Hi, we need a slicing disc for our household food processor. People use it for vegetables, fruit and cheese, and they want proper thick slices: 3 to 4 mm at a normal push on the pusher, which is about 40 N. Now and then someone leans on it, so call that 100 N, and it mustn't break or stay bent. The motor puts up to 2 N m into the disc at a few hundred rpm. We'll need 50,000 a year.

It has to fit the machine as it stands. The drive stem is a straight 20 mm hexagon across the flats, with a 1 mm chamfer round its end. The disc drops over it and rests on that end, and people lift it off again without tools. The bowl is 150 mm inside, and the lid's underside is 10 mm above the stem's end. The chute drops food between 25 and 65 mm from the axis. Lower down, 35 mm below the stem's end, is the top of the bowl's shaft collar, 30 mm across. Juice has to drip outside that collar, not run into it.

Please keep the whole thing under 140 g, since it gets lifted out with wet hands. Whoever does that has the sharp side facing them, so give them something to hold that keeps their fingers off it. Everything touches food, so the materials must be cleared for that, and it gets washed at up to 70 °C. How it's built, what it's made of and who makes it are up to you.

# The design

## What the machine and the pusher ask

Heights count from the food face, which lies uppermost in use.

- **Feed:** 40 N in normal slicing, 100 N with a hand leaning. It can bear on one cutting lip or on the plate beside it.
- **Tipping:** 100 N at the chute's outer limit is 100 × 65 = 6,500 N mm about the axis.
- **Drive:** 2 N m is 2,000 / 54 = 37 N at the middle of an edge, 54 mm from the axis.
- **Height:** floor thickness plus the height of the edges or the boss must stay under 10 mm.

## Choosing the layout

| Choice | Taken | Alternative | Why it loses |
|---|---|---|---|
| Body | Plastic carrier, separate steel blades | One pressed steel disc | 1 mm sheet weighs 131 g before it has a hub; the whole disc would need hardening for the sake of two edges |
| Stiffness | 3 mm plate with ribs | Plain thick plate | The mass limit allows about 5 mm. One 1.5 mm rib standing 17 mm above the plate is as stiff as a 59 mm wide strip of that |
| Edges | Two, opposite | One | One slice a turn, and out of balance on a disc that only rests on its stem |
| Edge line | Curved | Straight and radial | It meets the food across the whole 40 mm chute at once |
| Blade's flange | Under the plate | On the food face | The flange would stand in the food's path |
| Joint | Rivets | Blades moulded in | The mould would have to seal round a curved, sharp strip at every shot |

The flange's place has a price: the feed pulls the blade off its seat, so the rivets work in tension.

## A socket that slides on and wobbles little

The socket is 20.2 mm across flats at its floor, so the stem has 0.2 mm of play. It opens by 0.5° a side to 20.7 mm at the mouth, which lets it leave the mould. A shallow lead-in helps the user find the stem. The floor's 0.75 mm corner radius clears the stem's chamfer.

Depth controls tilt. At 30.5 mm deep, the rim can rock about (0.10 + 0.37) / 30.5 × 73 = 1.1 mm. At 15 mm it would rock 1.6 mm. The long socket also halves the side forces that resist tipping, to about 6,500 / 30.5 = 213 N.

The flats press square to themselves, with an arm of half a flat, 5.8 mm, so the torque needs 2,000 / (6 × 5.8) = 57 N at each of six corners. Six webs join the hub to the splash ring in line with those corners, where the hub's wall is thinnest.

## Gauging, cutting and clearing the slice

The plate ahead of each slot is the depth stop, and the edge stands 3.7 mm above it. That is over mid-range, because a lip sinks an estimated 0.6 mm with all 40 N on it: from 3.5 mm the slices would fall to 2.9 mm. The edge slants 35 to 55° from the radius along its length, so it enters gradually and draws as it cuts. After the corner radii it reaches from about 20 to 69.8 mm from the axis, beyond both sides of the chute.

The blade steps down through the slot. The edge stands 3.75 mm from the slot's front wall in plan, and the passage widens to 8.5 mm beside the step at the food face. The 25° bevel is on the slice's side, so the food's side of the lip stays flat.

## Holding a blade that wants to lift

Under 100 N at mid-edge the blade pries about the flange's back edge. The force acts 16.5 mm from that edge and the rivets 4.6 mm, so they pull 100 × 16.5 / 4.6 = 359 N between them. Shared evenly, that is 120 N each, or 67 MPa in the 1.79 mm² hollow end. If the middle rivet took it all, it would see 200 MPa, about where annealed 304 yields.

With the load spread over 30 mm of blade, bending at the rivet line is 1,190 N mm / 2.94 mm³ = 404 MPa in 0.8 mm strip. In 0.5 mm strip it would be 1,035 MPa, which leaves little for the rise beside the holes, as hardened 420 yields near 1,400 MPa.

A land 1 mm high on the food face brings the plastic under the flange to 3.7 mm. It ramps down to the face before the next slot. The rivet heads are countersunk in it and stand 2.6 mm below the edges.

## Ribs, rim and splash ring

The slots cut the plate almost from hub to rim. An unbroken rim 12.5 mm high ties it together, with two straight ribs and a curved rib along the front of each slot. The splash ring is 32 mm inside at its free end, so juice running down it drips outside the 30 mm collar.

A boss on the food face, 14 mm across and 5 mm high, is there to pinch, and to meet the lid before the edges do. When the disc rocks, the edges' outer ends rise about 1.5 mm and the boss 0.3 mm, so a boss less than 1.2 mm above the edges would let steel touch first. This one stands 1.3 mm above them.

## Materials and processes at 50,000 a year

| Piece | Number | Material | Process | What it asks of the shape |
|---|---|---|---|---|
| Carrier | 1 | Food-grade acetal | Injection moulded, straight pull; centre hole drilled | 0.5 to 0.6° draft on tall walls, thin ribs, no undercuts, posts for ejectors |
| Blade | 2 | Stainless 420, 0.8 mm | Blanked, formed, trimmed, pierced, hardened, tumbled, ground, passivated | Bends of two thicknesses, an open path for the wheel |
| Rivet | 6 | Stainless 304 | Cold headed, annealed, tumbled, passivated | A small head, a short hollow, soft wire |

Acetal is chosen for strength. I estimate 54 MPa in the carrier under a leaning hand, apart from its tightest corners. Acetal yields near 65 MPa and polypropylene near 33 MPa.

The mould is fed on the axis through a diaphragm in the centre hole, so the plastic spreads evenly outward. Drilling the hole to 7 mm removes the diaphragm. No finished parts are bought in.

## Putting it together

1. Cool the carrier, drill the centre hole and check for warp.
2. Lay both blades in from the socket side, lips through the slots.
3. Push six rivets in from the food face.
4. Roll the hollow ends over onto the steel, middle rivet first, against a depth stop so the plastic doesn't crack. The inner rivets sit 3 mm from the splash ring, so the tool's tip must be under 6 mm across.
5. Gauge edge height and runout on a hexagonal mandrel, then wash, cover the edges and pack.

## Verdict against the brief

| Target | Verdict |
|---|---|
| 150 mm bowl | Met: 146 mm across, 2 mm free all round |
| 20 mm stem | Not shown yet: 20.2 − 20 = 0.2 mm of play as drawn, from which the tolerances of socket and stem have to be taken |
| Lid 10 mm above the stem's end | Met at rest: 4.5 mm floor + 3.7 mm edge = 8.2 mm, and 4.5 + 5 = 9.5 mm at the boss. To be tested rocked: about the rim of the stem's end the edges reach about 9.7 mm and the boss 9.8 mm. These are estimates, so a trial has to show both clear of the lid with 100 N on the opposite side. To be checked again with the handle |
| Collar 35 mm below the stem's end | Met: the hub reaches 30.5 mm |
| Chute, 25 to 65 mm | Met: edges cut from about 20 to 69.8 mm |
| Slices of 3 to 4 mm at 40 N | To be tested: 3.7 mm at rest, and 3.7 − 0.6 = 3.1 mm with all 40 N on one lip. The 0.6 mm is an estimate and the margin only 0.1 mm, so a trial has to show the slices at 40 N. If the plate ahead of a slot sinks over 0.3 mm more than the edge, they pass 4 mm and the plate must be stiffened there |
| 2 N m | To be tested; the forces are small, about 57 N at each socket corner and 37 N at an edge |
| 100 N without lasting bend | Missed as drawn, and to be tested once mended: small local yielding is likely in the seat's corner at the ring and at the slot's ends, and a middle rivet that took the whole pull would be at its yield. The radii at the seat's corner and the slot's ends must grow until 100 N stays under 65 MPa there; where the flanges are trimmed to suit, the inner rivets must move outward, as their holes are only 1.2 mm from the flanges' ends. The middle rivet's share has to be worked out, and its hollow end thickened if it nears yield |
| Under 140 g | Met: about 122 g without the handle |
| A few hundred rpm | Met: the two blades balance; a single post at the rim, under 0.3 g, shifts the centre of mass by less than 0.2 mm |
| Juice outside the collar | To be tested: the ring drips outside it, but the centre hole is closed only by the stem's end; if juice seeps past, the hole must be plugged |
| Safe to lift | Missed: the boss is low, and the blades' ends are 11 mm from it, less than many a finger's thickness. It needs a hinged handle that folds flat under the lid, midway between the blades and short of the chute's 25 mm; its hold-down, balance and cleaning have to be worked out, within the 18 g left, and the lift tested with wet hands |
| Food contact, 70 °C washing | To be tested on the chosen grades |
| 50,000 a year | Met: one disc every 2.4 minutes of a 2,000-hour year, within reach of one mould |

Other trade-offs, some still open:

- With food on the plate, the rim sinks by an estimated 1.1 mm at 40 N. How much of that opens the gap under the edge has to be worked out.
- Nothing latches the disc. If it lifts 0.5 mm, the boss touches the lid, with the edges still 1.3 mm below it. With the disc rocked the boss is first by only about 0.1 mm. That stays open: the tolerances have to be worked out, and if steel could touch first, the boss must be raised and the socket's floor thinned by as much, which keeps the boss clear of the lid and the slices as thick.
- The rivet holes and the seats' 0.3 mm walls have no draft.
- The narrow gap round each flange needs brushing out, beside a sharp blade. Unless a wash trial shows it clean without that, it must be sealed or widened.

Open points, none of them in the model yet:

- Handle: no release without it, for the sake of fingers.
- Rounder corners and inner rivets further out: these hold up release too, as they change the tools.

design.py (build123d, millimetres) builds the pieces and their assembly, and ends with product, the parts list, where each made piece names the folder of its shop programs. Its other words: bodies: what moves as one, the first standing still; joins: how the copies of a body hold; order: each copy with the way it comes from, and how far; show: about six seconds of the product at work; stands: false if it is held, hung or bolted down; mounted: what a wall, door or bench holds; set: formed after fitting; spins: how it spins; part_of: the larger machine; carries: the load of its use; yearly: how many are made in a year; spec: the ratings, loads, sizes and flows of such a product.

FILE: design.py
"""Slicing disc of a food processor, lying socket up. Every piece has z = 0 on the carrier's food face."""
from math import cos, hypot, radians, sin, tan

from build123d import *


# Carrier. Walls have their sizes at the top and thicken toward the plate.
DISC_R = 73
PLATE = 3
EDGE_ROUND = 0.8  # round the food face
ROOT_FILLET = 0.75
DRAFT = 0.6
RIM_WALL, RIM_H = 2.3, 12.5
RING_R, RING_WALL, RING_H = 17.1, 1.1, 20
HUB_R, HUB_H = 13, 35
STEM_AF, STEM_PLAY = 20, 0.2  # the machine's own hexagonal stem; its end seats on the floor and its flats stay free
SOCKET_DRAFT = 0.5  # the socket opens from its floor
SOCKET_FLOOR = 4.5
LEAD_IN_R, LEAD_IN_ANGLE = 12.4, 15
RECESS_D, RECESS_FLOOR = 13, 2.5
CENTRE_HOLE_D = 7
BOSS_D, BOSS_H = 14, 5  # pierced boss on the food face, to lift the disc by; it meets the lid before the edges do
WEBS, WEB_WALL, WEB_H = 6, 1.8, 14.5
RIB_ANGLE, RIB_WALL, RIB_KNEE_R = 120, 1.5, 30  # straight ribs
POST_D, POST_AT = 3.3, 28
RIM_POST_D, RIM_POST_AT, RIM_POST_H = 4.6, 67, 13.5
DIMPLE_D, DIMPLE_DEPTH = 1.2, 0.3

# Blade, seat, slot and curved rib are arcs about one centre, from which their radii and angles count.
BLADES = 2
ARC_CENTRE = (16.3, 37.3)
CURVED_RIB_R, CURVED_RIB_WALL, CURVED_RIB_H = 53.4, 1.2, 14.5
CURVED_RIB_FROM, CURVED_RIB_TO = -97.5, -16
CURVED_RIB_KNEE_R = 50  # where the rib begins to fall, from the disc's axis
SEAT_DEPTH, SEAT_FILLET = 0.3, 0.5
SEAT_R, SLOT_R = 41, 42  # the slot's rear wall slopes under the blade's step, from the seat to the food face
SEAT_PLAY, SEAT_TIP_R = 0.4, 4
LAND_H, LAND_RAMP = 1, 12  # raised land on the food face that stiffens the plate behind each slot

# Blade
STRIP = 0.8
SLICE = 3.7  # height of the edge over the food face
BEVEL = 25
BACK_R, STEP_R, LIP_R, EDGE_R = 33, 42.1, 46.6, 49.5
BEND_R = 2 * STRIP
BLADE_FROM_R, BLADE_TO_R = 17.8, 69.9  # the blade's ends, from the disc's axis
TIP_R, HEEL_R, CORNER_R = 3.5, 1.5, 0.5

# Semi-tubular rivets
RIVETS, RIVET_R, RIVET_FROM, RIVET_PITCH = 3, 37.6, -84, 43.5
HOLLOW_D, CURL_D = 1.6, 3.4
SHANK_D = 2.2
HEAD_D, HEAD_ANGLE, HEAD_RIM = 5, 120, 0.1  # countersunk head that fills its seat
HOLLOW_DEPTH, HOLLOW_POINT = 0.5, 0.3  # below the blade's face
RIVET_HOLE_D = 2.4  # in blade and carrier

LEAN = tan(radians(DRAFT))
RIM_R = DISC_R - LEAN * (RIM_H - EDGE_ROUND)
RIM_MID_R, RING_MID_R = RIM_R - RIM_WALL / 2, RING_R - RING_WALL / 2
SEAT_Z = PLATE - SEAT_DEPTH
FLANGE_Z = SEAT_Z + STRIP
NECK_Z = (HEAD_D - SHANK_D) / 2 / tan(radians(HEAD_ANGLE / 2)) - LAND_H
BEVEL_WIDTH = STRIP / tan(radians(BEVEL))
ARC_AXIS = Axis(ARC_CENTRE, (0, 0, 1))
ARC_PLANE = Plane(ARC_CENTRE, x_dir=(1, 0, 0), z_dir=(0, -1, 0))
ON_FLOOR = (Align.CENTER, Align.CENTER, Align.MIN)


def polar(radius, angle, centre=(0, 0)):
    return centre[0] + radius * cos(radians(angle)), centre[1] + radius * sin(radians(angle))


RIVET_SPOTS = [polar(RIVET_R, RIVET_FROM + k * RIVET_PITCH, ARC_CENTRE) for k in range(RIVETS)]
BLADE_TURNS = [Rot(0, 0, k * 360 / BLADES) for k in range(BLADES)]
RIVET_PLACES = [turn * Pos(spot) for turn in BLADE_TURNS for spot in RIVET_SPOTS]


def wall(inner, outer, height):
    """Section of a drafted wall that stands on the food face."""
    return [(inner - LEAN * height, 0), (outer + LEAN * height, 0), (outer, height), (inner, height)]


def post(radius, height):
    """A drafted round post that stands on the food face."""
    return Solid.make_cone(radius + LEAN * height, radius, height)


def crescent(inner, outer, from_r, to_r):
    """The band between two arcs about the arc centre, from hub to rim."""
    with BuildSketch() as band:
        with Locations(ARC_CENTRE):
            Circle(outer)
            Circle(inner, mode=Mode.SUBTRACT)
        Circle(to_r, mode=Mode.INTERSECT)
        Circle(from_r, mode=Mode.SUBTRACT)
    return band.faces().sort_by(Axis.X)[-1]


def crown(height, knee_r):
    """Envelope of a rib: level out to the knee, then falling to the rim."""
    with BuildPart() as envelope:
        with BuildSketch(Plane.XZ):
            Polygon((RING_MID_R, 0), (RIM_R, 0), (RIM_R, RIM_H), (RIM_R - RIM_WALL, RIM_H),
                    (knee_r, height), (RING_MID_R, height), align=None)
        revolve(axis=Axis.Z)
    return envelope.part


def carrier_walls():
    """Rim, splash ring, ribs and posts: all that borders the open plate."""
    with BuildPart() as straight_rib:
        with BuildSketch(Plane.YZ):
            Polygon(*wall(-RIB_WALL / 2, RIB_WALL / 2, RING_H), align=None)
        extrude(amount=RIM_MID_R)
        add(crown(RING_H, RIB_KNEE_R), mode=Mode.INTERSECT)
        with Locations((POST_AT, 0)):
            add(post(POST_D / 2, RING_H))  # ejector post

    with BuildPart() as curved_rib:
        with BuildSketch(ARC_PLANE.rotated((0, 0, CURVED_RIB_FROM))):
            Polygon(*wall(CURVED_RIB_R, CURVED_RIB_R + CURVED_RIB_WALL, CURVED_RIB_H), align=None)
        revolve(axis=ARC_AXIS, revolution_arc=CURVED_RIB_TO - CURVED_RIB_FROM)
        add(crown(CURVED_RIB_H, CURVED_RIB_KNEE_R), mode=Mode.INTERSECT)

    with BuildPart() as walls:
        with BuildSketch(Plane.XZ):
            Polygon(*wall(RIM_R - RIM_WALL, RIM_R, RIM_H), align=None)
            Polygon(*wall(RING_R - RING_WALL, RING_R, RING_H), align=None)
        revolve(axis=Axis.Z)
        with Locations(*BLADE_TURNS):
            add(straight_rib.part, rotation=(0, 0, RIB_ANGLE))
            add(curved_rib.part)
        with Locations(polar(RIM_POST_AT, RIB_ANGLE)):
            add(post(RIM_POST_D / 2, RIM_POST_H))
    return walls.part


def blade_opening():
    """Slot for the slices, and beside it the seat for the blade's flange."""
    top = PLATE + 2 * ROOT_FILLET
    with BuildPart() as seat:
        with BuildSketch(Plane.XZ) as trough:
            Polygon((RING_R + LEAN * (RING_H - SEAT_Z), SEAT_Z), (RIM_R - RIM_WALL - LEAN * (RIM_H - SEAT_Z), SEAT_Z),
                    (RIM_R - RIM_WALL, RIM_H), (RING_R, RING_H), align=None)
            fillet(trough.vertices().group_by(Axis.Y)[0], SEAT_FILLET)
        revolve(axis=Axis.Z)
        with BuildSketch() as plan:
            add(crescent(BACK_R - SEAT_PLAY, LIP_R, RING_MID_R, RIM_MID_R - SEAT_PLAY))
            fillet(plan.vertices().sort_by(Axis.Y)[-1], SEAT_TIP_R)
        extrude(amount=top, mode=Mode.INTERSECT)

    with BuildPart() as opening:
        with BuildSketch():
            add(crescent(SEAT_R, CURVED_RIB_R + CURVED_RIB_WALL / 2, RING_MID_R, RIM_MID_R))
            split(bisect_by=Plane.XZ.rotated((0, 0, RIB_ANGLE)))  # the slot ends at the straight rib
        extrude(amount=top)
        with Locations(ARC_CENTRE):
            Cone(SLOT_R, SEAT_R, SEAT_Z, align=ON_FLOOR, mode=Mode.SUBTRACT)
        add(seat.part)
    return opening.part


def blade_land():
    """It carries the rivets' heads, and falls to the food face behind them and toward hub and rim."""
    with BuildPart() as land:
        with BuildSketch(Plane.XZ):
            Polygon((HUB_R, 0), (RING_R, -LAND_H), (BLADE_TO_R, -LAND_H), (RIM_MID_R, 0), align=None)
        revolve(axis=Axis.Z)
        with BuildSketch(Plane.XZ):
            Polygon((0, 0), (LAND_RAMP, -LAND_H), (DISC_R, -LAND_H), (DISC_R, 0), align=None)
        extrude(amount=DISC_R, both=True, mode=Mode.INTERSECT)
        with Locations((*ARC_CENTRE, -LAND_H)):
            Cone(SLOT_R - LAND_H / 2, SLOT_R, LAND_H, align=ON_FLOOR, mode=Mode.INTERSECT)
    return land.part


def make_carrier():
    walls = carrier_walls()
    with BuildPart() as carrier:
        Cylinder(RIM_MID_R, PLATE, align=ON_FLOOR)
        add(walls)

        # Hub, tied to the splash ring by webs
        add(post(HUB_R, HUB_H))
        with BuildSketch(*[Plane.YZ.rotated((0, 0, k * 360 / WEBS)) for k in range(WEBS)]):
            Polygon(*wall(-WEB_WALL / 2, WEB_WALL / 2, WEB_H), align=None)
        extrude(amount=RING_MID_R)

        # Fillets at the roots of all walls, then the openings
        fields = carrier.faces().filter_by(Plane.XY).filter_by_position(Axis.Z, PLATE - 0.01, PLATE + 0.01)
        fillet(fields.edges(), ROOT_FILLET)
        with Locations(*BLADE_TURNS):
            add(blade_opening(), mode=Mode.SUBTRACT)
        add(walls)  # the walls run on through the openings, down to the food face
        fillet(carrier.faces().sort_by(Axis.Z)[0].outer_wire().edges(), EDGE_ROUND)

        # Lifting boss and lands on the food face
        add(post(BOSS_D / 2, BOSS_H), rotation=(180, 0, 0))
        fillet(carrier.edges(Select.LAST).filter_by(GeomType.CIRCLE), ROOT_FILLET)
        with Locations(*BLADE_TURNS):
            add(blade_land())

        # Drive socket with its lead-in, recess and centre hole
        with BuildSketch(Plane.XY.offset(SOCKET_FLOOR)):
            RegularPolygon((STEM_AF + STEM_PLAY) / 2, 6, major_radius=False)
        extrude(amount=HUB_H, taper=-SOCKET_DRAFT, mode=Mode.SUBTRACT)
        floor = carrier.faces().filter_by(Plane.XY).sort_by_distance((0, 0, SOCKET_FLOOR))[0]
        fillet(floor.edges(), ROOT_FILLET)
        with Locations((0, 0, HUB_H)):
            CounterSinkHole(CENTRE_HOLE_D / 2, LEAD_IN_R, counter_sink_angle=180 - 2 * LEAD_IN_ANGLE)
        with Locations((0, 0, RECESS_FLOOR)):
            Cone(RECESS_D / 2, RECESS_D / 2 + LEAN * SOCKET_FLOOR, SOCKET_FLOOR, align=ON_FLOOR, mode=Mode.SUBTRACT)

        # Rivet holes, countersunk in the lands
        with Locations(*[place * Location((0, 0, -LAND_H), (180, 0, 0)) for place in RIVET_PLACES]):
            CounterSinkHole(RIVET_HOLE_D / 2, HEAD_D / 2, counter_sink_angle=HEAD_ANGLE)

        # Dimple in the rim, opposite the rim post
        with Locations((*polar(RIM_MID_R, RIB_ANGLE + 180), RIM_H)):
            Hole(DIMPLE_D / 2, DIMPLE_DEPTH)
    return carrier.part


def blade_section(inner, outer):
    """Flange, step and lip between two radii, with the strip's thickness all through."""
    with BuildSketch() as section:
        with BuildLine():
            FilletPolyline((inner, FLANGE_Z - STRIP / 2), (STEP_R, FLANGE_Z - STRIP / 2),
                           (LIP_R, STRIP / 2 - SLICE), (outer, STRIP / 2 - SLICE), radius=BEND_R + STRIP / 2)
        trace(line_width=STRIP)
    return section.sketch


def blade_outline():
    with BuildSketch() as outline:
        add(crescent(BACK_R, EDGE_R, BLADE_FROM_R, BLADE_TO_R))
        heel, back, corner, tip = outline.vertices().sort_by(Axis.Y)
        fillet(tip, TIP_R)
        fillet(outline.vertices().sort_by_distance(heel)[0], HEEL_R)
        fillet([outline.vertices().sort_by_distance(v)[0] for v in (back, corner)], CORNER_R)
    return outline.sketch


def make_blade():
    with BuildPart() as blade:
        with BuildSketch(ARC_PLANE.rotated((0, 0, 180))):
            add(blade_section(BACK_R - 1, EDGE_R + 1))
            # Chisel bevel on the slice's side; the food's side stays flat.
            Polygon((EDGE_R + BEVEL_WIDTH, -STRIP - SLICE), (EDGE_R + BEVEL_WIDTH, STRIP - SLICE),
                    (EDGE_R - BEVEL_WIDTH, STRIP - SLICE), align=None, mode=Mode.SUBTRACT)
        revolve(axis=ARC_AXIS)
        with BuildSketch():
            add(blade_outline())
        extrude(amount=2 * SLICE, both=True, mode=Mode.INTERSECT)
        with Locations(*RIVET_SPOTS):
            Hole(RIVET_HOLE_D / 2)
    return blade.part


def plain_rivet(top):
    """Countersunk head and hollow-ended shank, up to that height."""
    with BuildPart() as rivet:
        with BuildSketch(Plane.XZ):
            face, floor = -LAND_H - HEAD_RIM, FLANGE_Z - HOLLOW_DEPTH
            Polygon((0, face), (HEAD_D / 2, face), (HEAD_D / 2, -LAND_H), (SHANK_D / 2, NECK_Z), (SHANK_D / 2, top),
                    (HOLLOW_D / 2, top), (HOLLOW_D / 2, floor), (0, floor - HOLLOW_POINT), align=None)
        revolve(axis=Axis.Z)
    return rivet.part


def make_rivet():
    curl = (CURL_D - HOLLOW_D) / 4
    with BuildPart() as rivet:
        add(plain_rivet(FLANGE_Z))
        # The hollow end, rolled over onto the blade
        with BuildSketch(Plane.XZ):
            with Locations((HOLLOW_D / 2 + curl, FLANGE_Z)):
                Circle(curl)
                Circle(curl - (SHANK_D - HOLLOW_D) / 2, mode=Mode.SUBTRACT)
                Rectangle(CURL_D, CURL_D, align=(Align.CENTER, Align.MIN), mode=Mode.INTERSECT)
        revolve(axis=Axis.Z)
    return rivet.part


if __name__ == "__main__":
    carrier, blade, rivet = make_carrier(), make_blade(), make_rivet()
    on_boss = Location((0, 0, BOSS_H))
    assembly = Compound(children=[
        on_boss * carrier,  # Carrier-1
        *[on_boss * turn * blade for turn in BLADE_TURNS],  # Blade
        *[on_boss * place * rivet for place in RIVET_PLACES],  # Rivet
    ])

TORQUE = 2  # N m at the socket
FEED_FORCE = 100  # N, a hand leaning on the pusher; slicing takes about 40
MID_EDGE = polar(EDGE_R, RIVET_FROM + RIVET_PITCH, ARC_CENTRE)
CHUTE = polar(48, 55)  # the food's place on the unribbed plate behind a blade
BLADE_COPIES = [f"Blade-{k + 1}" for k in range(BLADES)]
RIVET_COPIES = [f"Rivet-{k + 1}" for k in range(BLADES * RIVETS)]

product = {
    "name": "Slicing disc",
    "part_of": "food processor",
    "yearly": 50000,
    "pieces": {
        "Carrier": {"folder": "carrier", "material": "acetal (POM)", "finish": "white plastic"},
        "Blade": {"folder": "blade", "material": "stainless steel 420", "finish": "polished stainless steel"},
        "Rivet": {"folder": "rivet", "material": "stainless steel 304", "finish": "stainless steel", "set": True},
    },
    "bodies": {"disc": ["Carrier-1", *BLADE_COPIES, *RIVET_COPIES]},
    # Each rivet's end is rolled onto its blade and draws blade and carrier together against its head.
    "joins": [[copy, BLADE_COPIES[k // RIVETS], "stake"] for k, copy in enumerate(RIVET_COPIES)],
    # Off the machine the disc lies loose, tipped on its boss onto a blade's lip. In use it sits the other way up on the
    # machine's stem, which holds it by the socket alone and lets it lift off
    "stands": False,
    "mounted": ["Carrier-1"],
    "spins": {"axis": [0, 0, -1], "at": [0, 0, 0]},
    "order": [
        {"put": ["Carrier-1"]},
        {"put": BLADE_COPIES, "from": [0, 0, 1], "travel": 45},
        {"put": RIVET_COPIES, "from": [0, 0, -1], "travel": 10},
    ],
    "show": [{"move": {"spin": 1080}, "seconds": 6, "steady": True}],
    # The feed bears under the chute, to one side of the hub: on a lip and on the plate in turn
    "carries": [{"on": [copy], "newtons": FEED_FORCE, "way": [0, 0, 1]} for copy in ("Blade-1", "Carrier-1")],
    "spec": {
        "size": [2 * DISC_R, 2 * DISC_R, HUB_H + BOSS_H],
        "loads": [
            {"on": "Blade-1", "newtons": 1000 * TORQUE / hypot(*MID_EDGE), "at": [*MID_EDGE, BOSS_H - SLICE], "way": [-MID_EDGE[1], MID_EDGE[0], 0]},
            {"on": "Blade-1", "newtons": FEED_FORCE, "at": [*MID_EDGE, BOSS_H - SLICE], "way": [0, 0, 1]},
            {"on": "Carrier-1", "newtons": FEED_FORCE, "at": [*CHUTE, BOSS_H - LAND_H], "way": [0, 0, 1]},
        ],
    },
}
